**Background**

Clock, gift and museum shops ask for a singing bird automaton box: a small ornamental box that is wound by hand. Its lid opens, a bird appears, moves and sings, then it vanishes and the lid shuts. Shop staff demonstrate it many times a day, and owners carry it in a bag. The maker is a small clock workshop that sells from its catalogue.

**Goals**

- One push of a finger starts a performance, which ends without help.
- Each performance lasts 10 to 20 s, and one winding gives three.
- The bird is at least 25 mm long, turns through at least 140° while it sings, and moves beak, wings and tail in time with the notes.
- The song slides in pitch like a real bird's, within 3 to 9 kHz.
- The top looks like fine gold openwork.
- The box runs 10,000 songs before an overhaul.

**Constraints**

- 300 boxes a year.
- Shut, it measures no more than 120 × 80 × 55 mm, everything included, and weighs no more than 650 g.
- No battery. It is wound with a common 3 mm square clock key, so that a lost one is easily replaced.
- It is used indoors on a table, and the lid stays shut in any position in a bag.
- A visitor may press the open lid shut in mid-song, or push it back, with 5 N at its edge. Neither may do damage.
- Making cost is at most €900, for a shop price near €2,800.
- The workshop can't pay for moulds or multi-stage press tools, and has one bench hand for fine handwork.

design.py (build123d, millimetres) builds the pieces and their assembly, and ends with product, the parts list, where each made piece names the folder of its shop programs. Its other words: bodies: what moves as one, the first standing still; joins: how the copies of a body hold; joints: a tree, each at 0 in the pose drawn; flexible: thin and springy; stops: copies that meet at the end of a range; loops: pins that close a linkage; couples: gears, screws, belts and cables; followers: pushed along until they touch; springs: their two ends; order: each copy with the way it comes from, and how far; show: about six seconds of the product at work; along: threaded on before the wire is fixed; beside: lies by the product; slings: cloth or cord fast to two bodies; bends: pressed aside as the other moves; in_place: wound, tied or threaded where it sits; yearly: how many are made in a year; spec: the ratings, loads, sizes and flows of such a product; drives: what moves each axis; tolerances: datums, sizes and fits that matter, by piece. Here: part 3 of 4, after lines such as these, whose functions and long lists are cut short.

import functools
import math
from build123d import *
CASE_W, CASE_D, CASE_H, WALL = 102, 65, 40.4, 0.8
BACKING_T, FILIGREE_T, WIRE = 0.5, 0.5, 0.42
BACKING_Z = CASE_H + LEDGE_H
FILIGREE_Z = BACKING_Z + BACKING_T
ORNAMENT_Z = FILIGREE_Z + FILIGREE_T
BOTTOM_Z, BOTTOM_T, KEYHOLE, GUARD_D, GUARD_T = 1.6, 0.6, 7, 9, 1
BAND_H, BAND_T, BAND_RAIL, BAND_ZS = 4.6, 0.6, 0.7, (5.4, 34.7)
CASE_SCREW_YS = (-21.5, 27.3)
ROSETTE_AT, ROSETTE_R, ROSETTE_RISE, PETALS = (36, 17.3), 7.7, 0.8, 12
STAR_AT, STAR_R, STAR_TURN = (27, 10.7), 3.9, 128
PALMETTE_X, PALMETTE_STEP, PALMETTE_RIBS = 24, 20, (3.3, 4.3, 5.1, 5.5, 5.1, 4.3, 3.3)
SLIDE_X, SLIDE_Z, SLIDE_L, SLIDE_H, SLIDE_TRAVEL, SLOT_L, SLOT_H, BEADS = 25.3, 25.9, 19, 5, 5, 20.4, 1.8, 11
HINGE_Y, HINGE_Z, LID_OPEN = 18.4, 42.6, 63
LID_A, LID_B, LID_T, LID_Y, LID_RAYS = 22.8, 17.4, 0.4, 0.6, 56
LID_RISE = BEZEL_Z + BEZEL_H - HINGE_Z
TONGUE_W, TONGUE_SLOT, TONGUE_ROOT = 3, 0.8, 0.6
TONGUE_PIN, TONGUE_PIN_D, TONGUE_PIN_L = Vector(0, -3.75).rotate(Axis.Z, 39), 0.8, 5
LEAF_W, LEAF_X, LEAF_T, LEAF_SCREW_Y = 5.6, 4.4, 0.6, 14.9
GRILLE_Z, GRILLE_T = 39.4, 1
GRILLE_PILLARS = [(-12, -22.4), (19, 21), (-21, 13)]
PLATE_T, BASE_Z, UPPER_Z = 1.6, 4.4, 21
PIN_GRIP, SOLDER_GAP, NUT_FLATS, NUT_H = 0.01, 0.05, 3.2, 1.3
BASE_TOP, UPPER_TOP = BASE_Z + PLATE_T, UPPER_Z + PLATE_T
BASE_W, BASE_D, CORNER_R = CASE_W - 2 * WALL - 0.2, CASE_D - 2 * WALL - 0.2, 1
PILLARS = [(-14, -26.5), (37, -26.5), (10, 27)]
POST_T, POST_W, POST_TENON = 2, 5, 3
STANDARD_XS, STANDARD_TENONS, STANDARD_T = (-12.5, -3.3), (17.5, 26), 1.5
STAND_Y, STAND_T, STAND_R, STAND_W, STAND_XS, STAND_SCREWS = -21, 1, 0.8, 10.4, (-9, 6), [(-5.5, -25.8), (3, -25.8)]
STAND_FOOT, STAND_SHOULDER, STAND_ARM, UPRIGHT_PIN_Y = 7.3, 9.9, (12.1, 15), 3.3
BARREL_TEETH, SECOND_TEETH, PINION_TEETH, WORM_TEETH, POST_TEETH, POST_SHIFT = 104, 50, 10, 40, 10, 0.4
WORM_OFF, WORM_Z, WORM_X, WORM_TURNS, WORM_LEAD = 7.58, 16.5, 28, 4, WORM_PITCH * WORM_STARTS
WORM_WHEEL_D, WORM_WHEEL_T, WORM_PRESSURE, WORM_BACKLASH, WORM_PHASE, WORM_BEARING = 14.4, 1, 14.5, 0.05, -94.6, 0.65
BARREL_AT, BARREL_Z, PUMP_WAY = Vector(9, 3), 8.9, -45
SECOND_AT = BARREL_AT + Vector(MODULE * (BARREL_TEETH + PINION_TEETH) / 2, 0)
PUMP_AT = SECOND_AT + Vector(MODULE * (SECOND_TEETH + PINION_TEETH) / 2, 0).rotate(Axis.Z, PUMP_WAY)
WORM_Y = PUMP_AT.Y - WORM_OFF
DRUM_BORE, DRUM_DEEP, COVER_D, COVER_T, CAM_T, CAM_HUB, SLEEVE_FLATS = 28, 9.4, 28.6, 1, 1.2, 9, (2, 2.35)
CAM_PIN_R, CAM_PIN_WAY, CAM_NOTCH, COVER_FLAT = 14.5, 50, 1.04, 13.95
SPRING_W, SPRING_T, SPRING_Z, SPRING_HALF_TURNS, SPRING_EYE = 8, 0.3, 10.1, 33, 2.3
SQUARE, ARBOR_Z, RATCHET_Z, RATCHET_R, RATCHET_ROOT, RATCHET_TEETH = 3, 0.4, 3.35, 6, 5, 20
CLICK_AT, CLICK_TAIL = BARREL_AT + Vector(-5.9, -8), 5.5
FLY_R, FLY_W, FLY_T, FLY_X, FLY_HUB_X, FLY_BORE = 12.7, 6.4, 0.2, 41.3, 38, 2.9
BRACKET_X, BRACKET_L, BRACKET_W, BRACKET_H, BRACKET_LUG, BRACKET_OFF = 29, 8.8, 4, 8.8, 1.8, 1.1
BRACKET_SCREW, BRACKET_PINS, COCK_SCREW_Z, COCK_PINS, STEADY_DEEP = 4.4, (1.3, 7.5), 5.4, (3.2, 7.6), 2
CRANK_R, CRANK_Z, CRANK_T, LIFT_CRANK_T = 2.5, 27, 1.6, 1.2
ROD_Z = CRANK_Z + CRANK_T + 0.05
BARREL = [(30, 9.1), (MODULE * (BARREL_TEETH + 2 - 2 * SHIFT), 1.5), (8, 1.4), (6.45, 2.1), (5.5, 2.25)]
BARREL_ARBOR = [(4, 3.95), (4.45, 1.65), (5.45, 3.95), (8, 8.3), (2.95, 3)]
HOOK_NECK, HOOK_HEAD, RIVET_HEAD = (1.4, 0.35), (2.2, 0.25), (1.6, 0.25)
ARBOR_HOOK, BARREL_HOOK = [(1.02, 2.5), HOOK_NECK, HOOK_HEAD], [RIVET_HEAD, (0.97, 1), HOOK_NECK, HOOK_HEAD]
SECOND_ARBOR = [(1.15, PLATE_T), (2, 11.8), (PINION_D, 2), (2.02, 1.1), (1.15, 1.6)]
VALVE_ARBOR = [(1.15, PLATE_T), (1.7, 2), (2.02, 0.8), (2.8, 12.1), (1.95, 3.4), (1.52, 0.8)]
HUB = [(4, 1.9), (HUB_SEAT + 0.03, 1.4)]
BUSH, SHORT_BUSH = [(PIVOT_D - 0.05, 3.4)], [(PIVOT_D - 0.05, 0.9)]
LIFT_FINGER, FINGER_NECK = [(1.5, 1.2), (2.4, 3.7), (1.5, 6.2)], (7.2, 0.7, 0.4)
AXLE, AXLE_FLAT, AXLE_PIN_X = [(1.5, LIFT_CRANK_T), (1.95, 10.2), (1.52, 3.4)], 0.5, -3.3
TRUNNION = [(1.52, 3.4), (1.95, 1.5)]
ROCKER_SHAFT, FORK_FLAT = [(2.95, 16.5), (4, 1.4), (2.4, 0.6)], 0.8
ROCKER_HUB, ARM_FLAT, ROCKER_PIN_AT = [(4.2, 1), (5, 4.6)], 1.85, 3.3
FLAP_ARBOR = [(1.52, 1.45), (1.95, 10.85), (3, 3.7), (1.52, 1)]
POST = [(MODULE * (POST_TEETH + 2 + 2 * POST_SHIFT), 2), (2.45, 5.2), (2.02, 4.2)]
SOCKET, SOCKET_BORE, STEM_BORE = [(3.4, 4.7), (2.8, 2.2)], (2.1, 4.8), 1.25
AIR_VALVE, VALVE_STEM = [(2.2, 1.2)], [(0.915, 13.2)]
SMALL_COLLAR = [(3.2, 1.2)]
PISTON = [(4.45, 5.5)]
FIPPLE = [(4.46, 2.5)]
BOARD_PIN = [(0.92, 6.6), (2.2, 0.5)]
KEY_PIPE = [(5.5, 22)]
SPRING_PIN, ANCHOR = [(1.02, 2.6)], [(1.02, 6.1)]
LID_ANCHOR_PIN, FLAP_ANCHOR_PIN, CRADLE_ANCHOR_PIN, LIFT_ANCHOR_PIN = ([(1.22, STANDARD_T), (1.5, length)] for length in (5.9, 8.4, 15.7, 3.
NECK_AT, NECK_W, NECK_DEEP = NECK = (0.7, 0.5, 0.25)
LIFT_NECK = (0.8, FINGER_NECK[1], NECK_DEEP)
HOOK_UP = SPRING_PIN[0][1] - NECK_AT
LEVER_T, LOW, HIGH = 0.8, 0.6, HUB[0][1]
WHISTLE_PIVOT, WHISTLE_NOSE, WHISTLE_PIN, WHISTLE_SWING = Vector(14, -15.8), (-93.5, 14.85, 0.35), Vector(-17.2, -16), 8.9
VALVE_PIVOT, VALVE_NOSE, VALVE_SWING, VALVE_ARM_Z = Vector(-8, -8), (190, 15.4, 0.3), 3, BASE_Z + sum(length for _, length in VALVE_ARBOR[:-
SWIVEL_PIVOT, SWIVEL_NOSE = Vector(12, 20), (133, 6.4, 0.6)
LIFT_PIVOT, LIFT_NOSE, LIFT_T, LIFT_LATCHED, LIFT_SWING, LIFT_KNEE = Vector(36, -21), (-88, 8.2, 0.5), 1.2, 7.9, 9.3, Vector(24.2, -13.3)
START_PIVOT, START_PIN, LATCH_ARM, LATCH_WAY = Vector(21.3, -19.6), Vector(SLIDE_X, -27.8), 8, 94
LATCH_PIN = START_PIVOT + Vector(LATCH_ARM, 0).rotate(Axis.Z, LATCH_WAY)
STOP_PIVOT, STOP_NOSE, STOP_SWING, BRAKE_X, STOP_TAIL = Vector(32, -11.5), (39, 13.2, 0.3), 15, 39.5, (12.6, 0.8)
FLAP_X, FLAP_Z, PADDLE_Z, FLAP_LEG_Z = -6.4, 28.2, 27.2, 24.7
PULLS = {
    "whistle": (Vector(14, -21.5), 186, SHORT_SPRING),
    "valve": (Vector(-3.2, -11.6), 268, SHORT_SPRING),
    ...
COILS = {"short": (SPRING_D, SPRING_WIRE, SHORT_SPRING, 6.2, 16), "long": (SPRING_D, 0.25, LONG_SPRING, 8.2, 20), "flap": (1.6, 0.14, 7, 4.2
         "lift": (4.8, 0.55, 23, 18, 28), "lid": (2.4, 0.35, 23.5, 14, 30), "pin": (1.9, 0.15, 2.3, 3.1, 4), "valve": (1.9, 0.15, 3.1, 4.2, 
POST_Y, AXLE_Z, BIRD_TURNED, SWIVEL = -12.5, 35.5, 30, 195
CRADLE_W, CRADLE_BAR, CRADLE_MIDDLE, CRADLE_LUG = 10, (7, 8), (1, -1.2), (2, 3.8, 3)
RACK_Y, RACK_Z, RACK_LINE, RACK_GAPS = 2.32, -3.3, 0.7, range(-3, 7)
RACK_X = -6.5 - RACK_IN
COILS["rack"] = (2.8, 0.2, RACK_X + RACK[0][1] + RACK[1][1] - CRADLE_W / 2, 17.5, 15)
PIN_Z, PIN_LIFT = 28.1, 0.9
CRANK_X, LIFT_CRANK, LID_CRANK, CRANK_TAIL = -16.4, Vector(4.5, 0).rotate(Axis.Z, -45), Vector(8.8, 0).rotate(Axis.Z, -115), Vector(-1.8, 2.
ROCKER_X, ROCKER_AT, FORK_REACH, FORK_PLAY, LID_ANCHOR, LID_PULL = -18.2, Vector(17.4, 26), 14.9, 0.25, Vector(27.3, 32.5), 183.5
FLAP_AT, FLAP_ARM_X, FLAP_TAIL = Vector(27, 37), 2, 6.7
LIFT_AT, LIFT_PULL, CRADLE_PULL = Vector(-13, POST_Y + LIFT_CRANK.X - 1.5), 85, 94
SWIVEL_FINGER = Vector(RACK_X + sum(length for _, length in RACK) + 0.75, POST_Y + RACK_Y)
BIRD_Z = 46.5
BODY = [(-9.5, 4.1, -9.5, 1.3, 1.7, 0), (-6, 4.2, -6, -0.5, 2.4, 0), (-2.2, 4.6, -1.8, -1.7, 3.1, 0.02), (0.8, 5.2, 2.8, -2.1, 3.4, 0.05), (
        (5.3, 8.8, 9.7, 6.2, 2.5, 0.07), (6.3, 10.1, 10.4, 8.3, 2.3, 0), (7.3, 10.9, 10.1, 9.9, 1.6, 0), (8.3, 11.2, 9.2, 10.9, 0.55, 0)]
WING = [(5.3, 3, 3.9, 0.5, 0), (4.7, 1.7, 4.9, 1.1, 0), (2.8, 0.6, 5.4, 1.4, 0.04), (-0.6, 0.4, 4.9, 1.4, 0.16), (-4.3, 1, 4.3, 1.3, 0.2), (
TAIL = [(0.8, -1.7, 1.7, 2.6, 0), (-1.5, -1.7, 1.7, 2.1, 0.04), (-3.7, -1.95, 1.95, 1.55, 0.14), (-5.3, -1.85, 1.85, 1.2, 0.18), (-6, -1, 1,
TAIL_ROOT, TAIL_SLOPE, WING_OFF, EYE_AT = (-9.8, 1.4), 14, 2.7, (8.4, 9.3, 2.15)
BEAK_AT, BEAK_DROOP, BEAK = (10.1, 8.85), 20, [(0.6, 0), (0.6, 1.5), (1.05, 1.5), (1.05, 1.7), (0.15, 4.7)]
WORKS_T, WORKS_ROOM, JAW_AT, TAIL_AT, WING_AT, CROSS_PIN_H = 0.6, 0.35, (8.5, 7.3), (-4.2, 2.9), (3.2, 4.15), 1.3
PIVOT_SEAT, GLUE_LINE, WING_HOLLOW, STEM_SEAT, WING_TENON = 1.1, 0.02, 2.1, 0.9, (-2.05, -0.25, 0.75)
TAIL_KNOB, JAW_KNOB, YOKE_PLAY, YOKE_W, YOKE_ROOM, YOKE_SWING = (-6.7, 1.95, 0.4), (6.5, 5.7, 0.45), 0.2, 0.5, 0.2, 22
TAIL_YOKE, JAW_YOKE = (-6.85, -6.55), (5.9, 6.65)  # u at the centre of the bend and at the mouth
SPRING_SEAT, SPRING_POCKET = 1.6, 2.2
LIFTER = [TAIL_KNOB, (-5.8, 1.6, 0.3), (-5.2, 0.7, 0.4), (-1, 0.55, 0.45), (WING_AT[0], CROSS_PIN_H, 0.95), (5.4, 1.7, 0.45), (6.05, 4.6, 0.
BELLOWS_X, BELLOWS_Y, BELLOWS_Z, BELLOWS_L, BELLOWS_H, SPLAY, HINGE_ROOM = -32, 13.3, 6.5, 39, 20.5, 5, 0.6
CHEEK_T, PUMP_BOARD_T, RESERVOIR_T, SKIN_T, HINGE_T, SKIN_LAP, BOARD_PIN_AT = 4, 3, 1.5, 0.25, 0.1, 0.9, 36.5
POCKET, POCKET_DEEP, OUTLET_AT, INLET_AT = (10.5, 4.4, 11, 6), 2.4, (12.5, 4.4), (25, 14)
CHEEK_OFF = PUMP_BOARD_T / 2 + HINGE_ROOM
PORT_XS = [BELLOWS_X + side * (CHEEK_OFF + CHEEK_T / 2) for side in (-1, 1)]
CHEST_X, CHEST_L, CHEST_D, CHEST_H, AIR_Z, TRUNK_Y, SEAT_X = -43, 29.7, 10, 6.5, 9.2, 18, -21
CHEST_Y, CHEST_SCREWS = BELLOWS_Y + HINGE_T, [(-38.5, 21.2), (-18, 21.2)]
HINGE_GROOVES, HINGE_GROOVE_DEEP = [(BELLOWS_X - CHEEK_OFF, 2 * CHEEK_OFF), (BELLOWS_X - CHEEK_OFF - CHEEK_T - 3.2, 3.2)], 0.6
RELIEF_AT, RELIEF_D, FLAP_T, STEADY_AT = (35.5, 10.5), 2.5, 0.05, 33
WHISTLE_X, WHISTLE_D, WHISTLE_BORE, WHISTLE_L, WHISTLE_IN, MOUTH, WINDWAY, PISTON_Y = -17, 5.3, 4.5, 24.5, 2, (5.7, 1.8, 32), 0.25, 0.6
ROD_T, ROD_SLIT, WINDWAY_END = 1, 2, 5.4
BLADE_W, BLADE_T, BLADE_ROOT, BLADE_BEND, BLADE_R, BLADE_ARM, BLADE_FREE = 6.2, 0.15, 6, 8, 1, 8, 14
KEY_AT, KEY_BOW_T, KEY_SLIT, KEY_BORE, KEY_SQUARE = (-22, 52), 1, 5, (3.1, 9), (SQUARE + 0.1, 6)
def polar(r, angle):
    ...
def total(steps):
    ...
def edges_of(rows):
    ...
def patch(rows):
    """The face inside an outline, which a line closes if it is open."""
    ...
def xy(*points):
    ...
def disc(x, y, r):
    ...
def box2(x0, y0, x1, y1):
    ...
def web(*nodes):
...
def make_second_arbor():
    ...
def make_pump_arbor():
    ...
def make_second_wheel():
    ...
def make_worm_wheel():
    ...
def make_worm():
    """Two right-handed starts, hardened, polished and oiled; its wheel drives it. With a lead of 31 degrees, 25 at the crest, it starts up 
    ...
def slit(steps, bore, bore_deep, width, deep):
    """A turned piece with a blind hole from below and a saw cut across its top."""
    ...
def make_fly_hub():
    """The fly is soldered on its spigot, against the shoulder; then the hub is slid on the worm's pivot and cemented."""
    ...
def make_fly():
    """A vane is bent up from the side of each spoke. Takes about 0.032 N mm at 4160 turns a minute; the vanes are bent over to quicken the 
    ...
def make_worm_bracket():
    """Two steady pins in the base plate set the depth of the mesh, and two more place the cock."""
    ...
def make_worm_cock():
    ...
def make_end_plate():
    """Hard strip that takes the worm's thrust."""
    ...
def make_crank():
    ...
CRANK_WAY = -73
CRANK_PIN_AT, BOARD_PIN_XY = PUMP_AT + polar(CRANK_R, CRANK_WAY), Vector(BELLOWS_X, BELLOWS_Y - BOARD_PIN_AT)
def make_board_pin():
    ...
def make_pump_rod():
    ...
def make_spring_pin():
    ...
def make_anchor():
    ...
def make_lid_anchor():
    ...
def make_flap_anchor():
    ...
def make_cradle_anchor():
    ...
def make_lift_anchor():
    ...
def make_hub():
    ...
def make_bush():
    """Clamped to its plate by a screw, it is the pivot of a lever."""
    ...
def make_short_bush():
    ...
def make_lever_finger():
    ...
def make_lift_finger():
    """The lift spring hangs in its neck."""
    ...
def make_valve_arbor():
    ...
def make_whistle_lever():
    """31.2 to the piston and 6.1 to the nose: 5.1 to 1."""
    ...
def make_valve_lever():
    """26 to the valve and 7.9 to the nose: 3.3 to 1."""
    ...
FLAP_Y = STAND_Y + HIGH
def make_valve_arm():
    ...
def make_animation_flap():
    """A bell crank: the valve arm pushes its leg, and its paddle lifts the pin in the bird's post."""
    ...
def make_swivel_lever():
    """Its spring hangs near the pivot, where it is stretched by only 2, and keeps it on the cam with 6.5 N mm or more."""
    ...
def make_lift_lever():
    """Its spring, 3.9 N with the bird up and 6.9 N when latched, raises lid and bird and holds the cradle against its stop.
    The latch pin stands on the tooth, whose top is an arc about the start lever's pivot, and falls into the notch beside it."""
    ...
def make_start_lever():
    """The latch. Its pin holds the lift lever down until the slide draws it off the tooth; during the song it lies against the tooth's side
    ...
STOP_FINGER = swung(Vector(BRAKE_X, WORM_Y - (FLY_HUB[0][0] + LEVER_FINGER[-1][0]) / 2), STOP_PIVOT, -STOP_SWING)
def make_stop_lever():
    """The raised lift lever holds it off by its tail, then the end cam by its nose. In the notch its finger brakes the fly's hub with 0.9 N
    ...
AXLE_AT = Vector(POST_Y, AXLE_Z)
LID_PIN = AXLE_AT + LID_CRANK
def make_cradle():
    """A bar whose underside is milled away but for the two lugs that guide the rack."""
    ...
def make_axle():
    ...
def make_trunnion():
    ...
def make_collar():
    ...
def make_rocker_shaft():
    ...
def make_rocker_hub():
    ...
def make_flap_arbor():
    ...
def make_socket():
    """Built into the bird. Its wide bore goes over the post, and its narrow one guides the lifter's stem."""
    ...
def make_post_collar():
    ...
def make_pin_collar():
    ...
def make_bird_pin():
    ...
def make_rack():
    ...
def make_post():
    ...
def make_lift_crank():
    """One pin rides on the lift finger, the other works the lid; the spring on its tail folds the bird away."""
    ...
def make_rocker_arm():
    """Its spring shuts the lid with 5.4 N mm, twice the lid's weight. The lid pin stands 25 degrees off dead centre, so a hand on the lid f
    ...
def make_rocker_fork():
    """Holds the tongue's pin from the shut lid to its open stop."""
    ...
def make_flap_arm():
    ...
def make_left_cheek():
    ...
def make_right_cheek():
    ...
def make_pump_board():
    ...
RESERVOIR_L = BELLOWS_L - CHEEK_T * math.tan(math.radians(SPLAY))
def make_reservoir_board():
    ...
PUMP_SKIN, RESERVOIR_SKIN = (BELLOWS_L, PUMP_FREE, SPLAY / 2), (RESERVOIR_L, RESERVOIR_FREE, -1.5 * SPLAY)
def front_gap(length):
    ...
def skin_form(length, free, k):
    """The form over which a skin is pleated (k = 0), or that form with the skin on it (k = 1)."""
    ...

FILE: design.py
def skin(length, free, slant):
    """One strip wraps the top, front and bottom of a chamber. It is pleated in at the sides and out at the front."""
    front, rear, lean = front_gap(length) / 2 + SKIN_LAP, HINGE_ROOM / 2 + SKIN_LAP, math.tan(math.radians(slant))
    with BuildPart() as part:
        add(skin_form(length, free, 1))
        add(skin_form(length, free, 0), mode=Mode.SUBTRACT)
        extrude(Plane.XZ * patch([(-front, -free), (front, -free), (front, 0), (rear, length + rear * lean), (-rear, length - rear * lean), (-front, 0)]), BELLOWS_H, both=True, mode=Mode.INTERSECT)
    return part.part


def make_pump_skin():
    return skin(*PUMP_SKIN)


def make_reservoir_skin():
    return skin(*RESERVOIR_SKIN)


HINGE_SEAM = BELLOWS_X - CHEEK_OFF - CHEEK_T + 0.7
HINGE_H, HINGE_LAP = BELLOWS_H + 2 * SKIN_T, 1.2
PUMP_HINGE = (0, BELLOWS_X + CHEEK_OFF + CHEEK_T - HINGE_SEAM, [(x - HINGE_SEAM, AIR_Z - BELLOWS_Z - BELLOWS_H / 2, 2.05) for x in PORT_XS])
RESERVOIR_HINGE = (-HINGE_ROOM - RESERVOIR_T - 0.75, 0, [])

def hinge_leather(start, end, holes):
    """Glued across the boards' ends, and folded over the skins' tails to seal the chambers."""
    with BuildPart() as part:
        with BuildSketch(Plane.YZ.offset(start)):
            RectangleRounded(HINGE_H + 2 * HINGE_T, 4 * HINGE_LAP, 2 * HINGE_T, align=(Align.CENTER, Align.MIN))
            with Locations((0, HINGE_T)):
                RectangleRounded(HINGE_H, 4 * HINGE_LAP, HINGE_T, align=(Align.CENTER, Align.MIN), mode=Mode.SUBTRACT)
            Rectangle(2 * HINGE_H, 2 * HINGE_LAP, mode=Mode.INTERSECT)
        extrude(amount=end - start)
        for x, y, d in holes:
            add(rod((x, y, 0), (0, 0, 1), d, HINGE_T), mode=Mode.SUBTRACT)
    return part.part


def make_hinge_skin():
    return hinge_leather(*PUMP_HINGE)


def make_reservoir_hinge():
    return hinge_leather(*RESERVOIR_HINGE)


def make_paper_flap():
    """Glued at one end, it lets air through its hole one way."""
    return flat([box2(-5, -2, 2, 2)], [], FLAP_T)


def make_pocket_cover():
    return flat([box2(-POCKET[2] / 2 - 1.5, -POCKET[3] / 2 - 1.2, POCKET[2] / 2 + 1.5, POCKET[3] / 2 + 1.2)], [], 0.3)


def tube(d, bore, length):
    with BuildPart() as part:
        with BuildSketch():
            Circle(d / 2)
            Circle(bore / 2, mode=Mode.SUBTRACT)
        extrude(amount=length)
    return part.part


NIPPLE = (1.9, 1.5, 5.6)
CHEST_AT = Vector(CHEST_X, CHEST_Y, BASE_TOP)
# Holes of the air chest: mouth, way, diameter, depth, kind.
CHEST_HOLES = [
    ((CHEST_X, TRUNK_Y, AIR_Z), (1, 0, 0), 2.5, SEAT_X - CHEST_X, "flat"),
    ((CHEST_X, TRUNK_Y, AIR_Z), (1, 0, 0), 3, 5, "tap"),
    ((SEAT_X, TRUNK_Y, AIR_Z), (1, 0, 0), 1.6, 4.8, "drill"),
    ((WHISTLE_X, CHEST_Y, AIR_Z), (0, 1, 0), WHISTLE_D + 0.05, WHISTLE_IN, "flat"),
    ((CHEST_X + CHEST_L, TRUNK_Y, AIR_Z), (-1, 0, 0), 1, 3.5, "ream"),
    ((WHISTLE_X, CHEST_Y, AIR_Z), (0, 1, 0), 1.5, TRUNK_Y - CHEST_Y, "drill"),
    *(((x, CHEST_Y, AIR_Z), (0, 1, 0), 2, TRUNK_Y - CHEST_Y, "drill") for x in PORT_XS),
    *(((x, y, BASE_TOP), (0, 0, 1), 1.6, 3.4, "tap") for x, y in CHEST_SCREWS),
]


def make_air_chest():
    with BuildPart() as part:
        Box(CHEST_L, CHEST_D, CHEST_H, align=Align.MIN)
        for x, width in HINGE_GROOVES:  # room for the leather hinges to flex
            with Locations((x - CHEST_X, 0, 0)):
                Box(width, HINGE_GROOVE_DEEP, CHEST_H, align=Align.MIN, mode=Mode.SUBTRACT)
        for at, way, d, depth, kind in CHEST_HOLES:
            add((rod if kind == "flat" else drilled)(Vector(at) - CHEST_AT, way, d, depth), mode=Mode.SUBTRACT)
    return part.part


def make_nipple():
    return tube(*NIPPLE)


def make_air_valve():
    return turned(AIR_VALVE, 0.9)


def make_valve_stem():
    return turned(VALVE_STEM)


def make_small_collar():
    """On the air valve it is pushed along the stem to set the lever's play."""
    return turned(SMALL_COLLAR, 0.9)


def make_relief_valve():
    """A reed inside the reservoir's board. When the reservoir is full, a fixed pin reaches through the hole and lifts it."""
    return flat([box2(-8, -2, 2, 2)], [], FLAP_T)


def make_reservoir_spring():
    """A leaf that presses the reservoir shut: 570 Pa when it is empty, 950 when full."""
    knee = Vector(BLADE_ROOT, -BLADE_R)
    on = lambda r, angle: knee + polar(r, 90 - angle)
    inner, outer, arm = BLADE_R, BLADE_R + BLADE_T, polar(BLADE_ARM, -BLADE_BEND)
    with BuildPart() as part:
        with BuildSketch(Plane.XZ):
            add(patch([(-BLADE_W / 2, 0), on(inner, 0), xy(on(inner, BLADE_BEND / 2), on(inner, BLADE_BEND)), on(inner, BLADE_BEND) + arm,
                       on(outer, BLADE_BEND) + arm, on(outer, BLADE_BEND), xy(on(outer, BLADE_BEND / 2), on(outer, 0)), (-BLADE_W / 2, BLADE_T)]))
        extrude(amount=BLADE_W / 2, both=True)
        Cylinder(1.6, 1, mode=Mode.SUBTRACT)
    return part.part


def make_whistle():
    """The piston leaves 4.6 to 14.3 of air: about 8 to 3.9 kHz. With a mouth of 1.0 the top note has an Ising number of 1.9 to 2.5."""
    back, floor, slope = MOUTH
    with BuildPart() as part:
        add(tube(WHISTLE_D, WHISTLE_BORE, WHISTLE_L))
        with BuildSketch(Plane.YZ):
            with Locations(Location((floor, back), -slope)):
                Rectangle(4, 6, align=Align.MIN)
        extrude(amount=WHISTLE_D, both=True, mode=Mode.SUBTRACT)
    return part.part


def make_fipple():
    with BuildPart() as part:
        add(turned(FIPPLE))
        with Locations((0, FIPPLE[0][0] / 2 - WINDWAY, 0)):
            Box(5, 2, 10, align=(Align.CENTER, Align.MIN, Align.CENTER), mode=Mode.SUBTRACT)
    return part.part


def make_piston():
    return slit(PISTON, 0, 0, ROD_T + 0.05, ROD_SLIT)


def make_piston_rod():
    """The whistle lever's pin runs in its eye, and pushes and pulls it along the axis."""
    top, eye = PISTON_Y - total(PISTON), lambda r: web((WHISTLE_PIN.X - 0.2, WHISTLE_PIN.Y, r), (WHISTLE_PIN.X + 0.6, WHISTLE_PIN.Y, r))
    faces = [box2(WHISTLE_X - 1.9, top, WHISTLE_X + 1.9, top + ROD_SLIT), box2(WHISTLE_X - 0.7, WHISTLE_PIN.Y, WHISTLE_X + 0.7, top), *eye(1.4)]
    return flat(faces, eye(0.62), ROD_T, Vector(WHISTLE_X, WHISTLE_PIN.Y))


# Bird
@functools.cache
def bird_body():
    """The right half: u along x, h along y."""
    return Solid.make_loft([arch(Vector((bu + lu) / 2, (bh + lh) / 2, -0.2), Vector(bu - lu, bh - lh) / 2, half + 0.2, flutes, 16) for bu, bh, lu, lh, half, flutes in smooth(BODY)]).split(Plane.XY)


BEAK_PLACE = Plane(Vector(*BEAK_AT) - polar(BEAK[1][1], -BEAK_DROOP), x_dir=(0, 0, 1), z_dir=polar(1, -BEAK_DROOP))


def yoke(knob, bend, mouth):
    """A fork whose upper prong touches the knob"""
    h, half = knob[1] - YOKE_PLAY / 2, knob[2] + YOKE_PLAY / 2
    prong = lambda side: (mouth, h + side * (half + YOKE_W / 2))
    back = bend + math.copysign(half + YOKE_W / 2, bend - mouth)
    return stroke(edges_of([prong(1), (bend, prong(1)[1]), (back, h, bend, prong(-1)[1]), prong(-1)]), YOKE_W)


def yoke_room(knob, bend, mouth):
    return web(*((bend, knob[1] - YOKE_PLAY / 2 + lift, knob[2] + YOKE_PLAY / 2 + YOKE_W + YOKE_ROOM) for lift in (0, PIN_LIFT)))


def bird_rooms():
    """What is hollow in a half of the bird, from its middle plane"""
    lifter = web(*((u, h + PIN_LIFT / 2, r + PIN_LIFT / 2 + 0.15) for u, h, r in LIFTER))
    jaw = web((6.4, 6.2, 1.55), (*JAW_AT, 1), (11, 6.8, 1.3))
    tail = web((*TAIL_AT, 1), (-8, 3.5, 1.5), (-11, 3.6, 1.8))
    with BuildPart() as rooms:
        with BuildSketch():
            add([*lifter, *jaw, *tail, *yoke_room(TAIL_KNOB, *TAIL_YOKE), *yoke_room(JAW_KNOB, *JAW_YOKE), box2(-1.5, -0.1, 1.5, 3.1)])
        extrude(amount=WORKS_ROOM)
        add([rod((0, 0, 0), (0, -1, 0), SOCKET[1][0] + 0.05, 4), rod((0, -1, 0), (0, 1, 0), 1.4, 3), rod((WING_AT[0] - 1.55, WING_AT[1], 0), (1, 0, 0), 0.82, 3.1)])
        add(rod((0, SPRING_SEAT - YOKE_ROOM, 0), (0, 1, 0), SPRING_POCKET, COILS["pin"][2] + YOKE_ROOM))
        add(BEAK_PLACE * Solid.revolve(lathe_section([(0.62, 0), (0.62, 1.5), (1.1, 1.5), (1.1, 4)]), 360, Axis.Z))
        split(bisect_by=Plane.XY)
    return rooms.part


def bird_skin():
    """The outside of the right half, with the hollow in which the wing lies, its arm's slot and the eye's seat."""
    with BuildPart() as part:
        add(bird_body())
        extrude(Pos(0, 0, WING_HOLLOW) * patch([(-9, 0.1), (2.4, 0.1), (4.8, 1.2, 5.6, 3.4), (5.2, 5.4, 3.6, 6.8), (-9, 6.8)]), 3, mode=Mode.SUBTRACT)
        extrude(Plane.YZ.offset(WING_AT[0]) * patch([(CROSS_PIN_H - 0.6, -1), (WING_AT[1] + 0.7, -1), (WING_AT[1] + 2.4, 4), (CROSS_PIN_H - 0.6, 4)]), 0.7, both=True, mode=Mode.SUBTRACT)
        with Locations(EYE_AT):
            Sphere(0.52, mode=Mode.SUBTRACT)
    return part.part


def bird_casting(side):
    with BuildPart() as part:
        add(bird_skin())
        add(bird_rooms(), mode=Mode.SUBTRACT)
        if side == "left":
            mirror(about=Plane.YZ, mode=Mode.REPLACE)
    return part.part


def bird_half(side):
    with BuildPart() as part:
        add(bird_casting(side))
        add([drilled((u if side == "right" else -u, h, 0), (0, 0, 1), 0.6 + SOLDER_GAP, PIVOT_SEAT) for u, h in (JAW_AT, TAIL_AT)], mode=Mode.SUBTRACT)
    return part.part


def make_right_half():
    return bird_half("right")


def make_left_half():
    return bird_half("left")


def wing_blade(side):
    return lens(WING).mirror(Plane.YZ) if side == "left" else lens(WING)


def wing(side):
    """A mortise in its back takes the arm's tenon"""
    (low, high, deep), u = WING_TENON, (WING_AT[0] - 0.05 - WORKS_T / 2 if side == "right" else -WING_AT[0] - 0.05 - WORKS_T / 2)
    with BuildPart() as part:
        add(wing_blade(side))
        with Locations((u, WING_AT[1] + (low + high) / 2)):
            Box(WORKS_T + 0.1, high - low + 0.1, 2 * deep + 0.1, mode=Mode.SUBTRACT)
    return part.part


def make_right_wing():
    return wing("right")


def make_left_wing():
    return wing("left")


def make_wing_arm():
    toe, (low, high, deep) = CROSS_PIN_H + 0.5 - WING_AT[1], WING_TENON
    return flat([disc(0, 0, 0.9), box2(WING_OFF, low, WING_OFF + deep, high), patch([(0, 0.8), (WING_OFF, 0.5), (WING_OFF, toe), (1.8, toe), (1.3, -1), (0, -0.8)])], [(0, 0, 0.85)], WORKS_T)


def make_tail():
    with BuildPart() as part:
        add(lens(TAIL))
        split(bisect_by=Plane(origin=(0, 0, 0), z_dir=(-math.cos(math.radians(TAIL_SLOPE)), 0, -math.sin(math.radians(TAIL_SLOPE)))))
        with Locations((-2, 0, 0)):
            Box(4, WORKS_T + 0.06, 8, align=(Align.MIN, Align.CENTER, Align.CENTER), mode=Mode.SUBTRACT)
    return part.part


def make_tail_stem():
    """Its yoke takes the lifter's knob, which keeps the tail down while the bird lies on its side"""
    return flat([disc(*TAIL_AT, 0.75), *web((*TAIL_AT, 0.55), (-10.9, TAIL_AT[1], 0.55)), yoke(TAIL_KNOB, *TAIL_YOKE)], [(*TAIL_AT, 0.65)], WORKS_T, Vector(*TAIL_AT))


def make_upper_beak():
    with BuildPart() as part:
        revolve(lathe_section(BEAK), Axis.Z)
    return part.part


def make_lower_beak():
    """Its inner end lies in the lifter's yoke, which opens and shuts it."""
    faces = [disc(*JAW_AT, 0.75), patch([(8.6, 7.8), (9.8, 7.82), (12.8, 7.58), (12.8, 7.3), (10, 6.85), (8.6, 6.7)]), *web((*JAW_AT, 0.6), (7.5, 5.8, 0.3), JAW_KNOB)]
    return flat(faces, [(*JAW_AT, 0.65)], WORKS_T, Vector(*JAW_AT))


def make_lifter():
    """Its stem is soldered in before the bird is shut. The spring on its back returns beak and tail with it, and the pin in the post under its stem"""
    return flat([*web(*LIFTER), yoke(JAW_KNOB, *JAW_YOKE), box2(-1.25, 0, 1.25, SPRING_SEAT)], [box2(-0.62, -1, 0.62, STEM_SEAT), (WING_AT[0], CROSS_PIN_H, 1 - PIN_GRIP)], WORKS_T)


# Key
def make_key_pipe():
    with BuildPart() as part:
        add(slit(KEY_PIPE, *KEY_BORE, KEY_BOW_T + 0.05, KEY_SLIT))
        Box(KEY_SQUARE[0], KEY_SQUARE[0], 2 * KEY_SQUARE[1], mode=Mode.SUBTRACT)
    return part.part


def make_key_bow():
    ears = web((-11.5, 11, 6), (0, 7, 3.4)) + web((11.5, 11, 6), (0, 7, 3.4))
    return flat([*ears, box2(-2.75, 0, 2.75, 7)], [(-11.5, 11, 7), (11.5, 11, 7)], KEY_BOW_T)


def make_spring(name):
    outer, wire, fitted = COILS[name][:3]
    return tube(outer, outer - 2 * wire, fitted)


# Bought parts
SCREW_HEADS = {1.6: (3.2, 1, 0.35), 2: (4, 1.3, 0.4), 3: (5.6, 1.8, 0.5)}


def make_screw(d, length):
    """A slotted pan head screw to ISO 1580."""
    head, high, _ = SCREW_HEADS[d]
    with BuildPart() as part:
        Cylinder(head / 2, high, align=(Align.CENTER, Align.CENTER, Align.MIN))
        fillet(part.edges().group_by(Axis.Z)[-1], 0.4 * high)
        add(rod((0, 0, 0), (0, 0, -1), d, length))
        with Locations((0, 0, high)):
            Box(2 * head, d / 4, 0.9 * high, mode=Mode.SUBTRACT)
    return part.part


def make_nut():
    with BuildPart() as part:
        with BuildSketch():
            RegularPolygon(NUT_FLATS / 2, 6, major_radius=False)
            Circle(0.8, mode=Mode.SUBTRACT)
        extrude(amount=NUT_H)
    return part.part


def make_pin(d, length):
    with BuildPart() as part:
        Cylinder(d / 2, length, align=(Align.CENTER, Align.CENTER, Align.MIN))
        chamfer(part.edges().filter_by(GeomType.CIRCLE), d / 10)
    return part.part


def make_eye():
    with BuildPart() as part:
        Sphere(0.5)
    return part.part


# Places
X, Y, Z = Vector(1, 0, 0), Vector(0, 1, 0), Vector(0, 0, 1)
SIDES = (1, -1)


def spot(point, z):
    return Vector(*tuple(point)[:2], z)


def lying(point, z, turn=0):
    return Location(spot(point, z), turn)


def facing(origin, way, x_dir=None):
    return Plane(origin, x_dir=x_dir, z_dir=way).location


def across(x, point):
    """For a piece drawn in (y, z), or turned: its z runs along +x."""
    return facing((x, *tuple(point)[:2]), X, Y)


def hub_at(pivot, plate, height):
    return lying(pivot, plate) if height == HIGH else facing(spot(pivot, plate + total(HUB)), -Z)


def cheek_at(side):
    return facing((BELLOWS_X + side * CHEEK_OFF, BELLOWS_Y, BELLOWS_Z), polar(side, side * SPLAY), polar(1, side * SPLAY - 90))


def skin_at(x, splay, length, side=1):
    return facing(Vector(x, BELLOWS_Y, BELLOWS_Z + BELLOWS_H / 2) + polar(length, splay - 90), polar(1, splay + 90), polar(-side, splay))


LID = Pos(0, HINGE_Y, HINGE_Z) * Rot(-LID_OPEN, 0, 0)
SLIDE = facing((SLIDE_X, -CASE_D / 2, SLIDE_Z), -Y, X)
FORWARD = polar(1, 180 + BIRD_TURNED)
BIRD = facing((0, POST_Y, BIRD_Z), FORWARD.cross(Z), FORWARD)
LEFT = BIRD * Rot(0, 180, 0)
CORNERS = [(1, -1), (-1, -1), (1, 1), (-1, 1)]
HUBS = [(WHISTLE_PIVOT, BASE_TOP, LOW), (SWIVEL_PIVOT, UPPER_TOP, HIGH), (LIFT_PIVOT, UPPER_TOP, LOW), (START_PIVOT, UPPER_TOP, HIGH), (STOP_PIVOT, UPPER_TOP, LOW)]
PIVOTS = [*(lying(pivot, plate) for pivot, plate, _ in HUBS), facing((FLAP_X, STAND_Y, FLAP_Z), Y)]
LINK_PIVOTS = [facing(spot(CLICK_AT, BASE_Z), -Z), lying(CRANK_PIN_AT, CRANK_Z + CRANK_T)]
LEVER_Z = {"whistle": BASE_TOP + LOW, "valve": BASE_Z + total(VALVE_ARBOR[:2]), "swivel": UPPER_TOP + HIGH, "stop": UPPER_TOP + LOW, "lift": UPPER_TOP + LOW + LEVER_T - LIFT_T, "start": UPPER_TOP + HIGH}
CAM_Z, END_CAM_Z = BARREL_Z - 2 * CAM_T, BARREL_Z + total(BARREL[:-1])
POST_Z, RACK_AT = AXLE_Z + RACK_Z - POST[0][1] / 2, AXLE_AT + Vector(RACK_Y, RACK_Z)
FLAP_ARBOR_X = FLAP_ARM_X + 1 - total(FLAP_ARBOR)
RESERVOIR_X = BELLOWS_X - CHEEK_OFF - CHEEK_T / math.cos(math.radians(SPLAY)) - HINGE_ROOM
RESERVOIR = facing((RESERVOIR_X, BELLOWS_Y, BELLOWS_Z), polar(-1, -2 * SPLAY), polar(1, -2 * SPLAY - 90))
WHISTLE = facing((WHISTLE_X, CHEST_Y + WHISTLE_IN, AIR_Z), -Y, X)
# Tension springs: the moving body, and where the two hooks hang.
HOOKS = [(f"{name} lever", spot(pin + polar(0.5, way), LEVER_Z[name] + HOOK_UP), spot(pin + polar(length + 0.5, way), LEVER_Z[name] + HOOK_UP)) for name, (pin, way, length) in PULLS.items()]
SHORT_HOOKS = [*HOOKS[:3], ("click", spot(CLICK_HOOK, RATCHET_Z), spot(CLICK_ANCHOR + X / 2, RATCHET_Z))]
LONG_HOOKS = HOOKS[3:]
CRADLE_HOOKS = [("cradle", *(spot(CRADLE_ANCHOR - polar(length + 0.5, CRADLE_PULL), AXLE_Z + CRANK_TAIL.Y) for length in (COILS["cradle"][2], 0)))]
LID_HOOKS = [("rocker", *(Vector(ROCKER_X + 0.5, *xy(LID_ANCHOR + polar(length + 0.5, LID_PULL))) for length in (COILS["lid"][2], 0)))]
# The lift spring falls from the finger to its anchor, and so passes under the lowered grille flap.
LIFT_HOOK_ZS = (LEVER_Z["lift"] + total(LIFT_FINGER) - FINGER_NECK[0], UPPER_TOP + LIFT_ANCHOR_PIN[-1][1] - LIFT_NECK[0])
LIFT_HOOKS = [("lift lever", *(spot(LIFT_ANCHOR - polar(length + 0.5, LIFT_PULL), z) for length, z in zip((COILS["lift"][2], 0), LIFT_HOOK_ZS)))]
FLAP_HOOKS = [("grille flap", *(spot(FLAP_ANCHOR + Y * (length + 0.5), FLAP_AT.Y - FLAP_TAIL) for length in (COILS["flap"][2], 0)))]
ANCHOR_ZS = [LEVER_Z[name] + HOOK_UP for name in PULLS]
HINGE_AT = facing((HINGE_SEAM, CHEST_Y, BELLOWS_Z + BELLOWS_H / 2), -Y, X)
STEM_X = SEAT_X - total(AIR_VALVE)

if __name__ == "__main__":
    front_filigree, rear_filigree, rosette, flower, star = make_front_filigree(), make_rear_filigree(), make_rosette(), make_rosette_flower(), make_star()
    rosette_ring, scroll_leaf, palmette = make_rosette_ring(), make_scroll_leaf(), make_palmette()
    long_band, end_band, screw_band, leaf_hinge, pillar, grille_pillar = make_long_band(), make_end_band(), make_screw_band(), make_hinge_leaf(), make_pillar(), make_grille_pillar()
    case_post, standard, hub, collar, pump_skin, paper_flap = make_case_post(), make_standard(), make_hub(), make_collar(), make_pump_skin(), make_paper_flap()
    nipple, wing_arm, eye, short_spring, long_spring = make_nipple(), make_wing_arm(), make_eye(), make_spring("short"), make_spring("long")
    pin_collar, small_collar, spring_pin, anchor_pin = make_pin_collar(), make_small_collar(), make_spring_pin(), make_anchor()
    bush, short_bush, lever_finger, nut = make_bush(), make_short_bush(), make_lever_finger(), make_nut()
    screw, pin = functools.cache(make_screw), functools.cache(make_pin)
    assembly = Compound(children=[
        facing((0, -CASE_D / 2, 0), Y, -X) * make_front_wall(),  # Front wall-1
        facing((0, CASE_D / 2, 0), -Y, X) * make_back_wall(),  # Back wall-1
        facing((CASE_W / 2, 0, 0), -X, -Y) * make_right_wall(),  # Right wall-1
        facing((-CASE_W / 2, 0, 0), X, Y) * make_left_wall(),  # Left wall-1
        Pos(0, 0, CASE_H) * make_top_frame(),  # Top frame-1
        Pos(0, 0, BACKING_Z) * make_backing(),  # Backing-1
        Pos(0, 0, FILIGREE_Z) * front_filigree,  # Front filigree-1
        Pos(0, 0, ORNAMENT_Z) * Rot(0, 180, 0) * front_filigree,  # Front filigree-2
        Pos(0, 0, ORNAMENT_Z) * Rot(180, 0, 0) * rear_filigree,  # Rear filigree-1
        Pos(0, 0, FILIGREE_Z) * Rot(0, 0, 180) * rear_filigree,  # Rear filigree-2
        *[Pos(x * ROSETTE_AT[0], y * ROSETTE_AT[1], ORNAMENT_Z) * rosette for x, y in CORNERS],  # Rosette
        *[Pos(x * ROSETTE_AT[0], y * ROSETTE_AT[1], ORNAMENT_Z + ROSETTE_RISE + FILIGREE_T) * flower for x, y in CORNERS],  # Rosette flower
        *[lying((x * STAR_AT[0], y * STAR_AT[1]), ORNAMENT_Z, -y * (90 + x * (STAR_TURN - 90))) * star for x, y in CORNERS],  # Star
        *[Pos(x * ROSETTE_AT[0], y * ROSETTE_AT[1], ORNAMENT_Z + RING_Z) * rosette_ring for x, y in CORNERS],  # Rosette ring
        *[Pos(0, 0, ORNAMENT_Z + FILIGREE_T * (x == y)) * Rot(90 + 90 * y, 90 - 90 * x, 0) * scroll_leaf for x, y in CORNERS],  # Scroll leaf
        *[lying((side * PALMETTE_X, 0), ORNAMENT_Z, 90 - 90 * side) * palmette for side in SIDES],  # Palmette
        Pos(0, 0, FILIGREE_Z) * make_bezel(),  # Bezel-1
        Pos(0, 0, ORNAMENT_Z) * make_bezel_wire(),  # Bezel wire-1
        *[facing((0, side * CASE_D / 2, z), Y * side, X) * long_band for side in SIDES for z in BAND_ZS],  # Long band
        *[facing((side * CASE_W / 2, 0, BAND_ZS[0]), X * side, Y) * end_band for side in SIDES],  # End band
        *[facing((side * CASE_W / 2, 0, BAND_ZS[1]), X * side, Y) * screw_band for side in SIDES],  # Screw band
        *[facing((side * CASE_W / 2, y, BAND_ZS[1]), X * side, (0, 1, side * y / 20)) * screw(1.6, 3) for side in SIDES for y in CASE_SCREW_YS],  # Case screw
        Pos(0, 0, BOTTOM_Z) * make_bottom(),  # Bottom-1
        lying(BARREL_AT, BOTTOM_Z + BOTTOM_T) * make_key_guard(),  # Key guard-1
        SLIDE * make_slide(),  # Slide-1
        SLIDE * Pos(0, 0, -WALL - 0.7) * make_slide_keeper(),  # Slide keeper-1
        LID * Pos(0, LID_Y - HINGE_Y, LID_RISE) * make_lid(),  # Lid-1
        LID * Pos(0, LID_Y - HINGE_Y, LID_RISE + LID_T) * make_lid_boss(),  # Lid boss-1
        LID * across(-TONGUE_W / 2, (0, 0)) * make_tongue(),  # Tongue-1
        LID * across(-TONGUE_PIN_L / 2, TONGUE_PIN) * pin(TONGUE_PIN_D, TONGUE_PIN_L),  # Tongue pin-1
        *[across(side * LEAF_X - LEAF_W / 2, (HINGE_Y, HINGE_Z)) * leaf_hinge for side in SIDES],  # Hinge leaf
        across(-7, (HINGE_Y, HINGE_Z)) * pin(0.8, 14),  # Hinge pin-1
        *[Pos(side * LEAF_X, LEAF_SCREW_Y, GRILLE_Z + GRILLE_T + LEAF_T) * screw(1.6, 3) for side in SIDES],  # Hinge screw
        *[place * nut for place in (*(lying((side * LEAF_X, LEAF_SCREW_Y), GRILLE_Z - NUT_H, 90) for side in SIDES), facing((FLAP_X, STAND_Y - STAND_T, FLAP_Z), -Y, X))],  # Nut
        Pos(0, 0, GRILLE_Z) * make_grille(),  # Grille-1
        Pos(0, 0, GRILLE_Z) * make_grille_flap(),  # Grille flap-1
        *[lying(point, UPPER_Z) * grille_pillar for point in GRILLE_PILLARS],  # Grille pillar
        *[lying(point, GRILLE_Z + GRILLE_T) * screw(1.6, 3) for point in GRILLE_PILLARS],  # Grille screw
        Pos(0, 0, BASE_Z) * make_base_plate(),  # Base plate-1
        Pos(0, 0, UPPER_Z) * make_upper_plate(),  # Upper plate-1
        *[lying(point, BOTTOM_Z + BOTTOM_T) * pillar for point in PILLARS],  # Pillar
        *[facing(spot(point, z), way) * screw(2, 4) for z, way in ((UPPER_TOP, Z), (BOTTOM_Z, -Z)) for point in PILLARS],  # Pillar screw
        *[across(x - POST_T / 2, (y, BASE_TOP)) * case_post for x, y in CASE_POSTS],  # Case post
        *[across(x, ROCKER_AT) * standard for x in STANDARD_XS],  # Standard
        Pos(0, STAND_Y, UPPER_TOP) * make_cradle_stand(),  # Cradle stand-1
        *[lying(point, UPPER_TOP + STAND_T) * screw(1.6, 3) for point in STAND_SCREWS],  # Stand screw
        lying(BARREL_AT, BARREL_Z) * make_barrel(),  # Barrel-1
        lying(BARREL_AT, CAM_Z) * make_barrel_cover(),  # Barrel cover-1
        lying(BARREL_AT, ARBOR_Z) * make_barrel_arbor(),  # Barrel arbor-1
        lying(BARREL_AT, SPRING_Z) * make_mainspring(),  # Mainspring-1
        across(BARREL_AT.X + BARREL_ARBOR[3][0] / 2 - ARBOR_HOOK[0][1], (BARREL_AT.Y, HOOK_Z)) * make_arbor_hook(),  # Arbor hook-1
        facing(spot(BARREL_AT + X * (BARREL[0][0] / 2 + RIVET_HEAD[1]), HOOK_Z), -X) * make_barrel_hook(),  # Barrel hook-1
        lying(BARREL_AT, RATCHET_Z) * make_ratchet(),  # Ratchet-1
        lying(CLICK_AT, BASE_Z - LEVER_T - 0.05) * make_click(),  # Click-1

        lying(BARREL_AT, CAM_Z) * make_pitch_cam(),  # Pitch cam-1
        lying(BARREL_AT, CAM_Z + CAM_T) * make_air_cam(),  # Air cam-1
        lying(BARREL_AT + polar(CAM_PIN_R, CAM_PIN_WAY), CAM_Z + 0.3) * pin(1, 3),  # Cam pin-1
        lying(BARREL_AT, END_CAM_Z) * make_end_cam(),  # End cam-1
        lying(BARREL_AT, END_CAM_Z + CAM_T) * make_swivel_cam(),  # Swivel cam-1
        lying(BARREL_AT, END_CAM_Z + 2 * CAM_T) * make_cam_washer(),  # Cam washer-1
        lying(BARREL_AT, END_CAM_Z + 2 * CAM_T + 0.6) * screw(2, 4),  # Cam screw-1
        lying(SECOND_AT, BASE_Z, 180 / PINION_TEETH) * make_second_arbor(),  # Second arbor-1
        lying(SECOND_AT, BASE_Z + total(SECOND_ARBOR[:3]), PUMP_WAY) * make_second_wheel(),  # Second wheel-1
        lying(PUMP_AT, BASE_Z, PUMP_WAY + 180 / PINION_TEETH) * make_pump_arbor(),  # Pump arbor-1
        lying(PUMP_AT, WORM_Z - WORM_WHEEL_T / 2, WORM_PHASE) * make_worm_wheel(),  # Worm wheel-1
        across(WORM_X, (WORM_Y, WORM_Z)) * make_worm(),  # Worm-1
        across(FLY_HUB_X, (WORM_Y, WORM_Z)) * make_fly_hub(),  # Fly hub-1
        facing((FLY_X, WORM_Y, WORM_Z), X, Z) * make_fly(),  # Fly-1
        Pos(BRACKET_X, BRACKET_Y, BASE_TOP) * make_worm_bracket(),  # Worm bracket-1
        across(WORM_X, (BRACKET_Y, BASE_TOP)) * make_worm_cock(),  # Worm cock-1
        across(WORM_X - 0.5, (BRACKET_Y, BASE_TOP)) * make_end_plate(),  # End plate-1
        facing((WORM_X - 0.5, BRACKET_Y, BASE_TOP + COCK_SCREW_Z), -X) * screw(1.6, 4),  # Cock screw-1
        *[across(WORM_X + 0.05, (BRACKET_Y, BASE_TOP + z)) * pin(0.8, 3) for z in COCK_PINS],  # Cock pin
        *[lying(point, BASE_Z) * pin(1, 3) for point in BRACKET_DOWELS],  # Bracket pin
        *[facing(spot(point, BASE_Z), -Z) * screw(1.6, 4) for point in BASE_SCREWS],  # Base screw
        lying(PUMP_AT, CRANK_Z, CRANK_WAY) * make_crank(),  # Crank-1
        lying(CRANK_PIN_AT, ROD_Z) * make_pump_rod(),  # Pump rod-1
        lying(BOARD_PIN_XY, ROD_Z + LEVER_T + 0.1 - BOARD_PIN[0][1]) * make_board_pin(),  # Board pin-1
        *[place * short_bush for place in LINK_PIVOTS],  # Short bush
        *[place * Pos(0, 0, total(SHORT_BUSH)) * screw(1.6, 2.5) for place in LINK_PIVOTS],  # Link screw
        *[place * hub for place in (*(hub_at(*row) for row in HUBS), PIVOTS[-1])],  # Hub
        *[place * bush for place in PIVOTS],  # Bush
        *[place * Pos(0, 0, total(BUSH)) * screw(1.6, 5) for place in PIVOTS[:-1]],  # Lever screw
        PIVOTS[-1] * Pos(0, 0, total(BUSH)) * screw(1.6, 6),  # Flap screw-1
        lying(WHISTLE_PIVOT, LEVER_Z["whistle"]) * make_whistle_lever(),  # Whistle lever-1
        lying(WHISTLE_PIN, LEVER_Z["whistle"]) * pin(1, 4),  # Whistle pin-1
        lying(VALVE_PIVOT, BASE_Z) * make_valve_arbor(),  # Valve arbor-1
        lying(VALVE_PIVOT, LEVER_Z["valve"]) * make_valve_lever(),  # Valve lever-1
        lying(VALVE_PIVOT, VALVE_ARM_Z) * make_valve_arm(),  # Valve arm-1
        facing((FLAP_X, FLAP_Y + LEVER_T, FLAP_Z), -Y, X) * make_animation_flap(),  # Animation flap-1
        facing((0, FLAP_Y, PADDLE_Z), Y) * pin(1.5, 8),  # Paddle-1
        lying(SWIVEL_PIVOT, LEVER_Z["swivel"]) * make_swivel_lever(),  # Swivel lever-1
        lying(LIFT_PIVOT, LEVER_Z["lift"]) * make_lift_lever(),  # Lift lever-1
        lying(START_PIVOT, LEVER_Z["start"]) * make_start_lever(),  # Start lever-1
        lying(STOP_PIVOT, LEVER_Z["stop"]) * make_stop_lever(),  # Stop lever-1
        *[place * lever_finger for place in (lying(SWIVEL_FINGER, LEVER_Z["swivel"]), facing(spot(STOP_FINGER, LEVER_Z["stop"] + LEVER_T), -Z))],  # Lever finger
        lying(START_PIN, LEVER_Z["start"]) * pin(1.5, 3),  # Start pin-1
        lying(LIFT_AT, LEVER_Z["lift"]) * make_lift_finger(),  # Lift finger-1
        lying(LATCH_PIN, LEVER_Z["lift"]) * pin(1.5, 3),  # Latch pin-1
        *[place * spring_pin for place in (*(lying(PULLS[name][0], LEVER_Z[name]) for name in PULLS), across(FLAP_ARM_X, FLAP_AT - Y * FLAP_TAIL), facing(spot(CLICK_ANCHOR, RATCHET_Z + HOOK_UP), -Z), across(TAIL_PIN_X, AXLE_AT + CRANK_TAIL))],  # Spring pin
        *[lying(point, z + NECK_AT - total(ANCHOR)) * anchor_pin for point, z in zip(BASE_ANCHORS + UPPER_ANCHORS, ANCHOR_ZS)],  # Anchor
        lying(FLAP_ANCHOR, UPPER_TOP - STANDARD_T) * make_flap_anchor(),  # Flap anchor-1
        lying(CRADLE_ANCHOR, UPPER_TOP - STANDARD_T) * make_cradle_anchor(),  # Cradle anchor-1
        lying(LIFT_ANCHOR, UPPER_TOP - STANDARD_T) * make_lift_anchor(),  # Lift anchor-1
        *[facing(a, b - a) * short_spring for _, a, b in SHORT_HOOKS],  # Short spring
        *[facing(a, b - a) * long_spring for _, a, b in LONG_HOOKS],  # Long spring
        facing(FLAP_HOOKS[0][1], -Y) * make_spring("flap"),  # Flap spring-1
        facing(CRADLE_HOOKS[0][1], polar(1, CRADLE_PULL)) * make_spring("cradle"),  # Cradle spring-1
        facing(LID_HOOKS[0][1], LID_HOOKS[0][2] - LID_HOOKS[0][1]) * make_spring("lid"),  # Lid spring-1
        facing(LIFT_HOOKS[0][1], LIFT_HOOKS[0][2] - LIFT_HOOKS[0][1]) * make_spring("lift"),  # Lift spring-1
        Pos(0, POST_Y, AXLE_Z) * make_cradle(),  # Cradle-1
        across(CRANK_X, AXLE_AT) * make_axle(),  # Axle-1
        Pos(AXLE_PIN_X, POST_Y, AXLE_Z + CRADLE_MIDDLE[1] + CRADLE_BAR[1] / 2 - 5) * pin(0.6, 5),  # Axle pin-1
        across(-STAND_W / 2 - STAND_T, AXLE_AT + X * UPRIGHT_PIN_Y) * pin(1, 3),  # Upright pin-1
        across(CRADLE_W / 2 - TRUNNION[0][1], AXLE_AT) * make_trunnion(),  # Trunnion-1
        across(CRANK_X, AXLE_AT) * make_lift_crank(),  # Lift crank-1
        across(CRANK_X, AXLE_AT + LIFT_CRANK) * pin(1.5, 4),  # Crank pin-1
        across(CRANK_X + LIFT_CRANK_T - 3, LID_PIN) * pin(1.5, 3),  # Lid pin-1
        across(ROCKER_X, ROCKER_AT) * make_rocker_arm(),  # Rocker arm-1
        across(ROCKER_X, ROCKER_AT) * make_rocker_shaft(),  # Rocker shaft-1
        across(ROCKER_X, ROCKER_AT) * make_rocker_hub(),  # Rocker hub-1
        Pos(ROCKER_X + ROCKER_PIN_AT, ROCKER_AT.X, ROCKER_AT.Y - 2.5) * pin(1, 5),  # Rocker pin-1
        across(ROCKER_X + total(ROCKER_SHAFT[:-1]), ROCKER_AT) * make_rocker_fork(),  # Rocker fork-1
        facing((STANDARD_XS[0] + STANDARD_T, *xy(LID_ANCHOR)), -X) * make_lid_anchor(),  # Lid anchor-1
        across(FLAP_ARM_X, FLAP_AT) * make_flap_arm(),  # Flap arm-1
        across(FLAP_ARBOR_X, FLAP_AT) * make_flap_arbor(),  # Flap arbor-1
        *[across(x, point) * collar for x, point in ((RACK_X, RACK_AT), (FLAP_ARBOR_X, FLAP_AT))],  # Collar
        facing((RACK_X, *xy(RACK_AT)), X, -Y) * make_rack(),  # Rack-1
        across(CRADLE_W / 2, RACK_AT) * make_spring("rack"),  # Rack spring-1
        lying((0, POST_Y), POST_Z, 180 / POST_TEETH) * make_post(),  # Post-1
        Pos(0, POST_Y, POST_Z + total(POST[:2])) * make_post_collar(),  # Post collar-1
        Pos(0, POST_Y, BIRD_Z - total(SOCKET)) * make_socket(),  # Socket-1
        Pos(0, POST_Y, PIN_Z) * make_bird_pin(),  # Bird pin-1
        *[Pos(0, POST_Y, z) * pin_collar for z in (PIN_Z, POST_Z + total(POST))],  # Pin collar
        Pos(0, POST_Y, BIRD_Z + SPRING_SEAT) * make_spring("pin"),  # Pin spring-1
        Pos(0, POST_Y, BIRD_Z + STEM_SEAT - 4) * pin(1.2, 4),  # Lifter stem-1
        cheek_at(1) * make_right_cheek(),  # Right cheek-1
        cheek_at(-1) * make_left_cheek(),  # Left cheek-1
        facing((BELLOWS_X + PUMP_BOARD_T / 2, BELLOWS_Y, BELLOWS_Z), -X, -Y) * make_pump_board(),  # Pump board-1
        RESERVOIR * make_reservoir_board(),  # Reservoir board-1
        *[skin_at(BELLOWS_X + side * (CHEEK_OFF - HINGE_ROOM / 2), side * SPLAY / 2, BELLOWS_L, side) * pump_skin for side in SIDES],  # Pump skin
        skin_at(RESERVOIR_X + HINGE_ROOM / 2, -1.5 * SPLAY, RESERVOIR_L) * make_reservoir_skin(),  # Reservoir skin-1
        HINGE_AT * make_hinge_skin(),  # Hinge skin-1
        HINGE_AT * make_reservoir_hinge(),  # Reservoir hinge-1
        *[cheek_at(side) * Pos(x, -side * y, z) * paper_flap for side in SIDES for (x, y), z in ((INLET_AT, -FLAP_T), (OUTLET_AT, CHEEK_T - POCKET_DEEP))],  # Paper flap
        cheek_at(1) * Pos(POCKET[0], -POCKET[1], CHEEK_T) * make_pocket_cover(),  # Pocket cover-1
        *[facing((x, CHEST_Y - NIPPLE[2] / 2, AIR_Z), Y) * nipple for x in PORT_XS],  # Nipple
        Pos(CHEST_AT) * make_air_chest(),  # Air chest-1
        facing((CHEST_X, TRUNK_Y, AIR_Z), -X, -Y) * make_reservoir_spring(),  # Reservoir spring-1
        facing((CHEST_X - BLADE_T, TRUNK_Y, AIR_Z), -X) * screw(3, 4),  # Plug screw-1
        RESERVOIR * Pos(*RELIEF_AT, -FLAP_T) * make_relief_valve(),  # Relief valve-1
        across(-BASE_W / 2, (CASE_SCREW_YS[0], BELLOWS_Z + RELIEF_AT[1])) * pin(1, 5),  # Relief pin-1
        *[lying(point, BASE_Z) * pin(1, 5) for point in STEADY_PINS],  # Steady pin
        across(STEM_X, (TRUNK_Y, AIR_Z)) * make_air_valve(),  # Air valve-1
        across(STEM_X, (TRUNK_Y, AIR_Z)) * make_valve_stem(),  # Valve stem-1
        across(CHEST_X + CHEST_L, (TRUNK_Y, AIR_Z)) * make_spring("valve"),  # Valve spring-1
        across(STEM_X + total(VALVE_STEM) - total(SMALL_COLLAR), (TRUNK_Y, AIR_Z)) * small_collar,  # Small collar-1
        lying(BOARD_PIN_XY, ROD_Z - 0.1 - total(SMALL_COLLAR)) * small_collar,  # Small collar-2
        WHISTLE * make_whistle(),  # Whistle-1
        WHISTLE * Pos(0, 0, WINDWAY_END - total(FIPPLE)) * make_fipple(),  # Fipple-1
        facing((WHISTLE_X, PISTON_Y, AIR_Z), -Y, X) * make_piston(),  # Piston-1
        Pos(WHISTLE_X, WHISTLE_PIN.Y, AIR_Z - ROD_T / 2) * make_piston_rod(),  # Piston rod-1
        BIRD * Pos(0, 0, GLUE_LINE) * make_right_half(),  # Right half-1
        LEFT * Pos(0, 0, GLUE_LINE) * make_left_half(),  # Left half-1
        BIRD * Pos(0, 0, WING_OFF) * make_right_wing(),  # Right wing-1
        LEFT * Pos(0, 0, WING_OFF) * make_left_wing(),  # Left wing-1
        *[BIRD * facing((WING_AT[0] - side * 0.05, WING_AT[1], 0), X * -side, Z * side) * wing_arm for side in SIDES],  # Wing arm
        BIRD * across(WING_AT[0] - 1.5, (WING_AT[1], 0)) * pin(0.8, 3),  # Wing pin-1
        BIRD * facing((*TAIL_ROOT, 0), polar(1, 90 - TAIL_SLOPE), polar(1, -TAIL_SLOPE)) * make_tail(),  # Tail-1
        BIRD * lying(TAIL_AT, -WORKS_T / 2) * make_tail_stem(),  # Tail stem-1
        BIRD * BEAK_PLACE.location * make_upper_beak(),  # Upper beak-1
        BIRD * lying(JAW_AT, -WORKS_T / 2) * make_lower_beak(),  # Lower beak-1
        *[BIRD * lying(point, -1) * pin(0.6, 2) for point in (JAW_AT, TAIL_AT)],  # Bird pivot
        BIRD * Pos(0, 0, -WORKS_T / 2) * make_lifter(),  # Lifter-1
        BIRD * Pos(WING_AT[0], CROSS_PIN_H, -2.5) * pin(1, 5),  # Cross pin-1
        *[BIRD * lying(EYE_AT, side * (EYE_AT[2] + GLUE_LINE)) * eye for side in SIDES],  # Eye
        across(KEY_AT[0], (KEY_AT[1], KEY_PIPE[0][0] / 2)) * make_key_pipe(),  # Key pipe-1
        lying((KEY_AT[0] + total(KEY_PIPE) - KEY_SLIT, KEY_AT[1]), (KEY_PIPE[0][0] - KEY_BOW_T) / 2, -90) * make_key_bow(),  # Key bow-1
    ])


# The product
def made(material, finish, *names, **words):
    return {name: {"folder": name.lower().replace(" ", "_"), "material": material, "finish": finish, **words} for name in names}


def screws(d, length, *names, finish="steel"):
    thread = {"male": True, "d": d, "pitch": SCREW_HEADS[d][2], "from": [0, 0, 0], "to": [0, 0, -length]}
    return {name: {"bought": f"slotted pan head screw ISO 1580 M{d:g}x{length:g}", "material": "steel", "finish": finish, "threads": [thread]} for name in names}


def pins(d, length, *names):
    return {name: {"bought": f"ISO2338 {d:g}x{length:g}"} for name in names}


def one(*names):
    return [name if name[-1].isdigit() or name[0] == "@" else f"{name}-1" for name in names]


def every(name, count, first=1):
    return [f"{name}-{k}" for k in range(first, count + 1)]


def joined(how, name, *others):
    return [[*one(other, name), how] for other in others]


def joint(name, kind, on, moves, at, axis, span=None, **words):
    return {"name": name, "type": kind, "on": on, "moves": moves, "at": list(Vector(at)), "axis": list(axis), **({"range": span} if span else {}), **words}


def in_bird(u, h):
    return (BIRD * Pos(u, h)).position


def put(way, travel, *names):
    return {"put": one(*names), "from": list(way), "travel": travel}


def along(name, *moves):
    return {"put": one(name), "path": [list(move) for move in moves]}


def group(name, first, *steps):
    return {"group": name, "steps": [{"put": one(first)}, *steps]}


RIGHT, LID_UP = FORWARD.cross(Z), Z.rotate(Axis.X, -LID_OPEN)
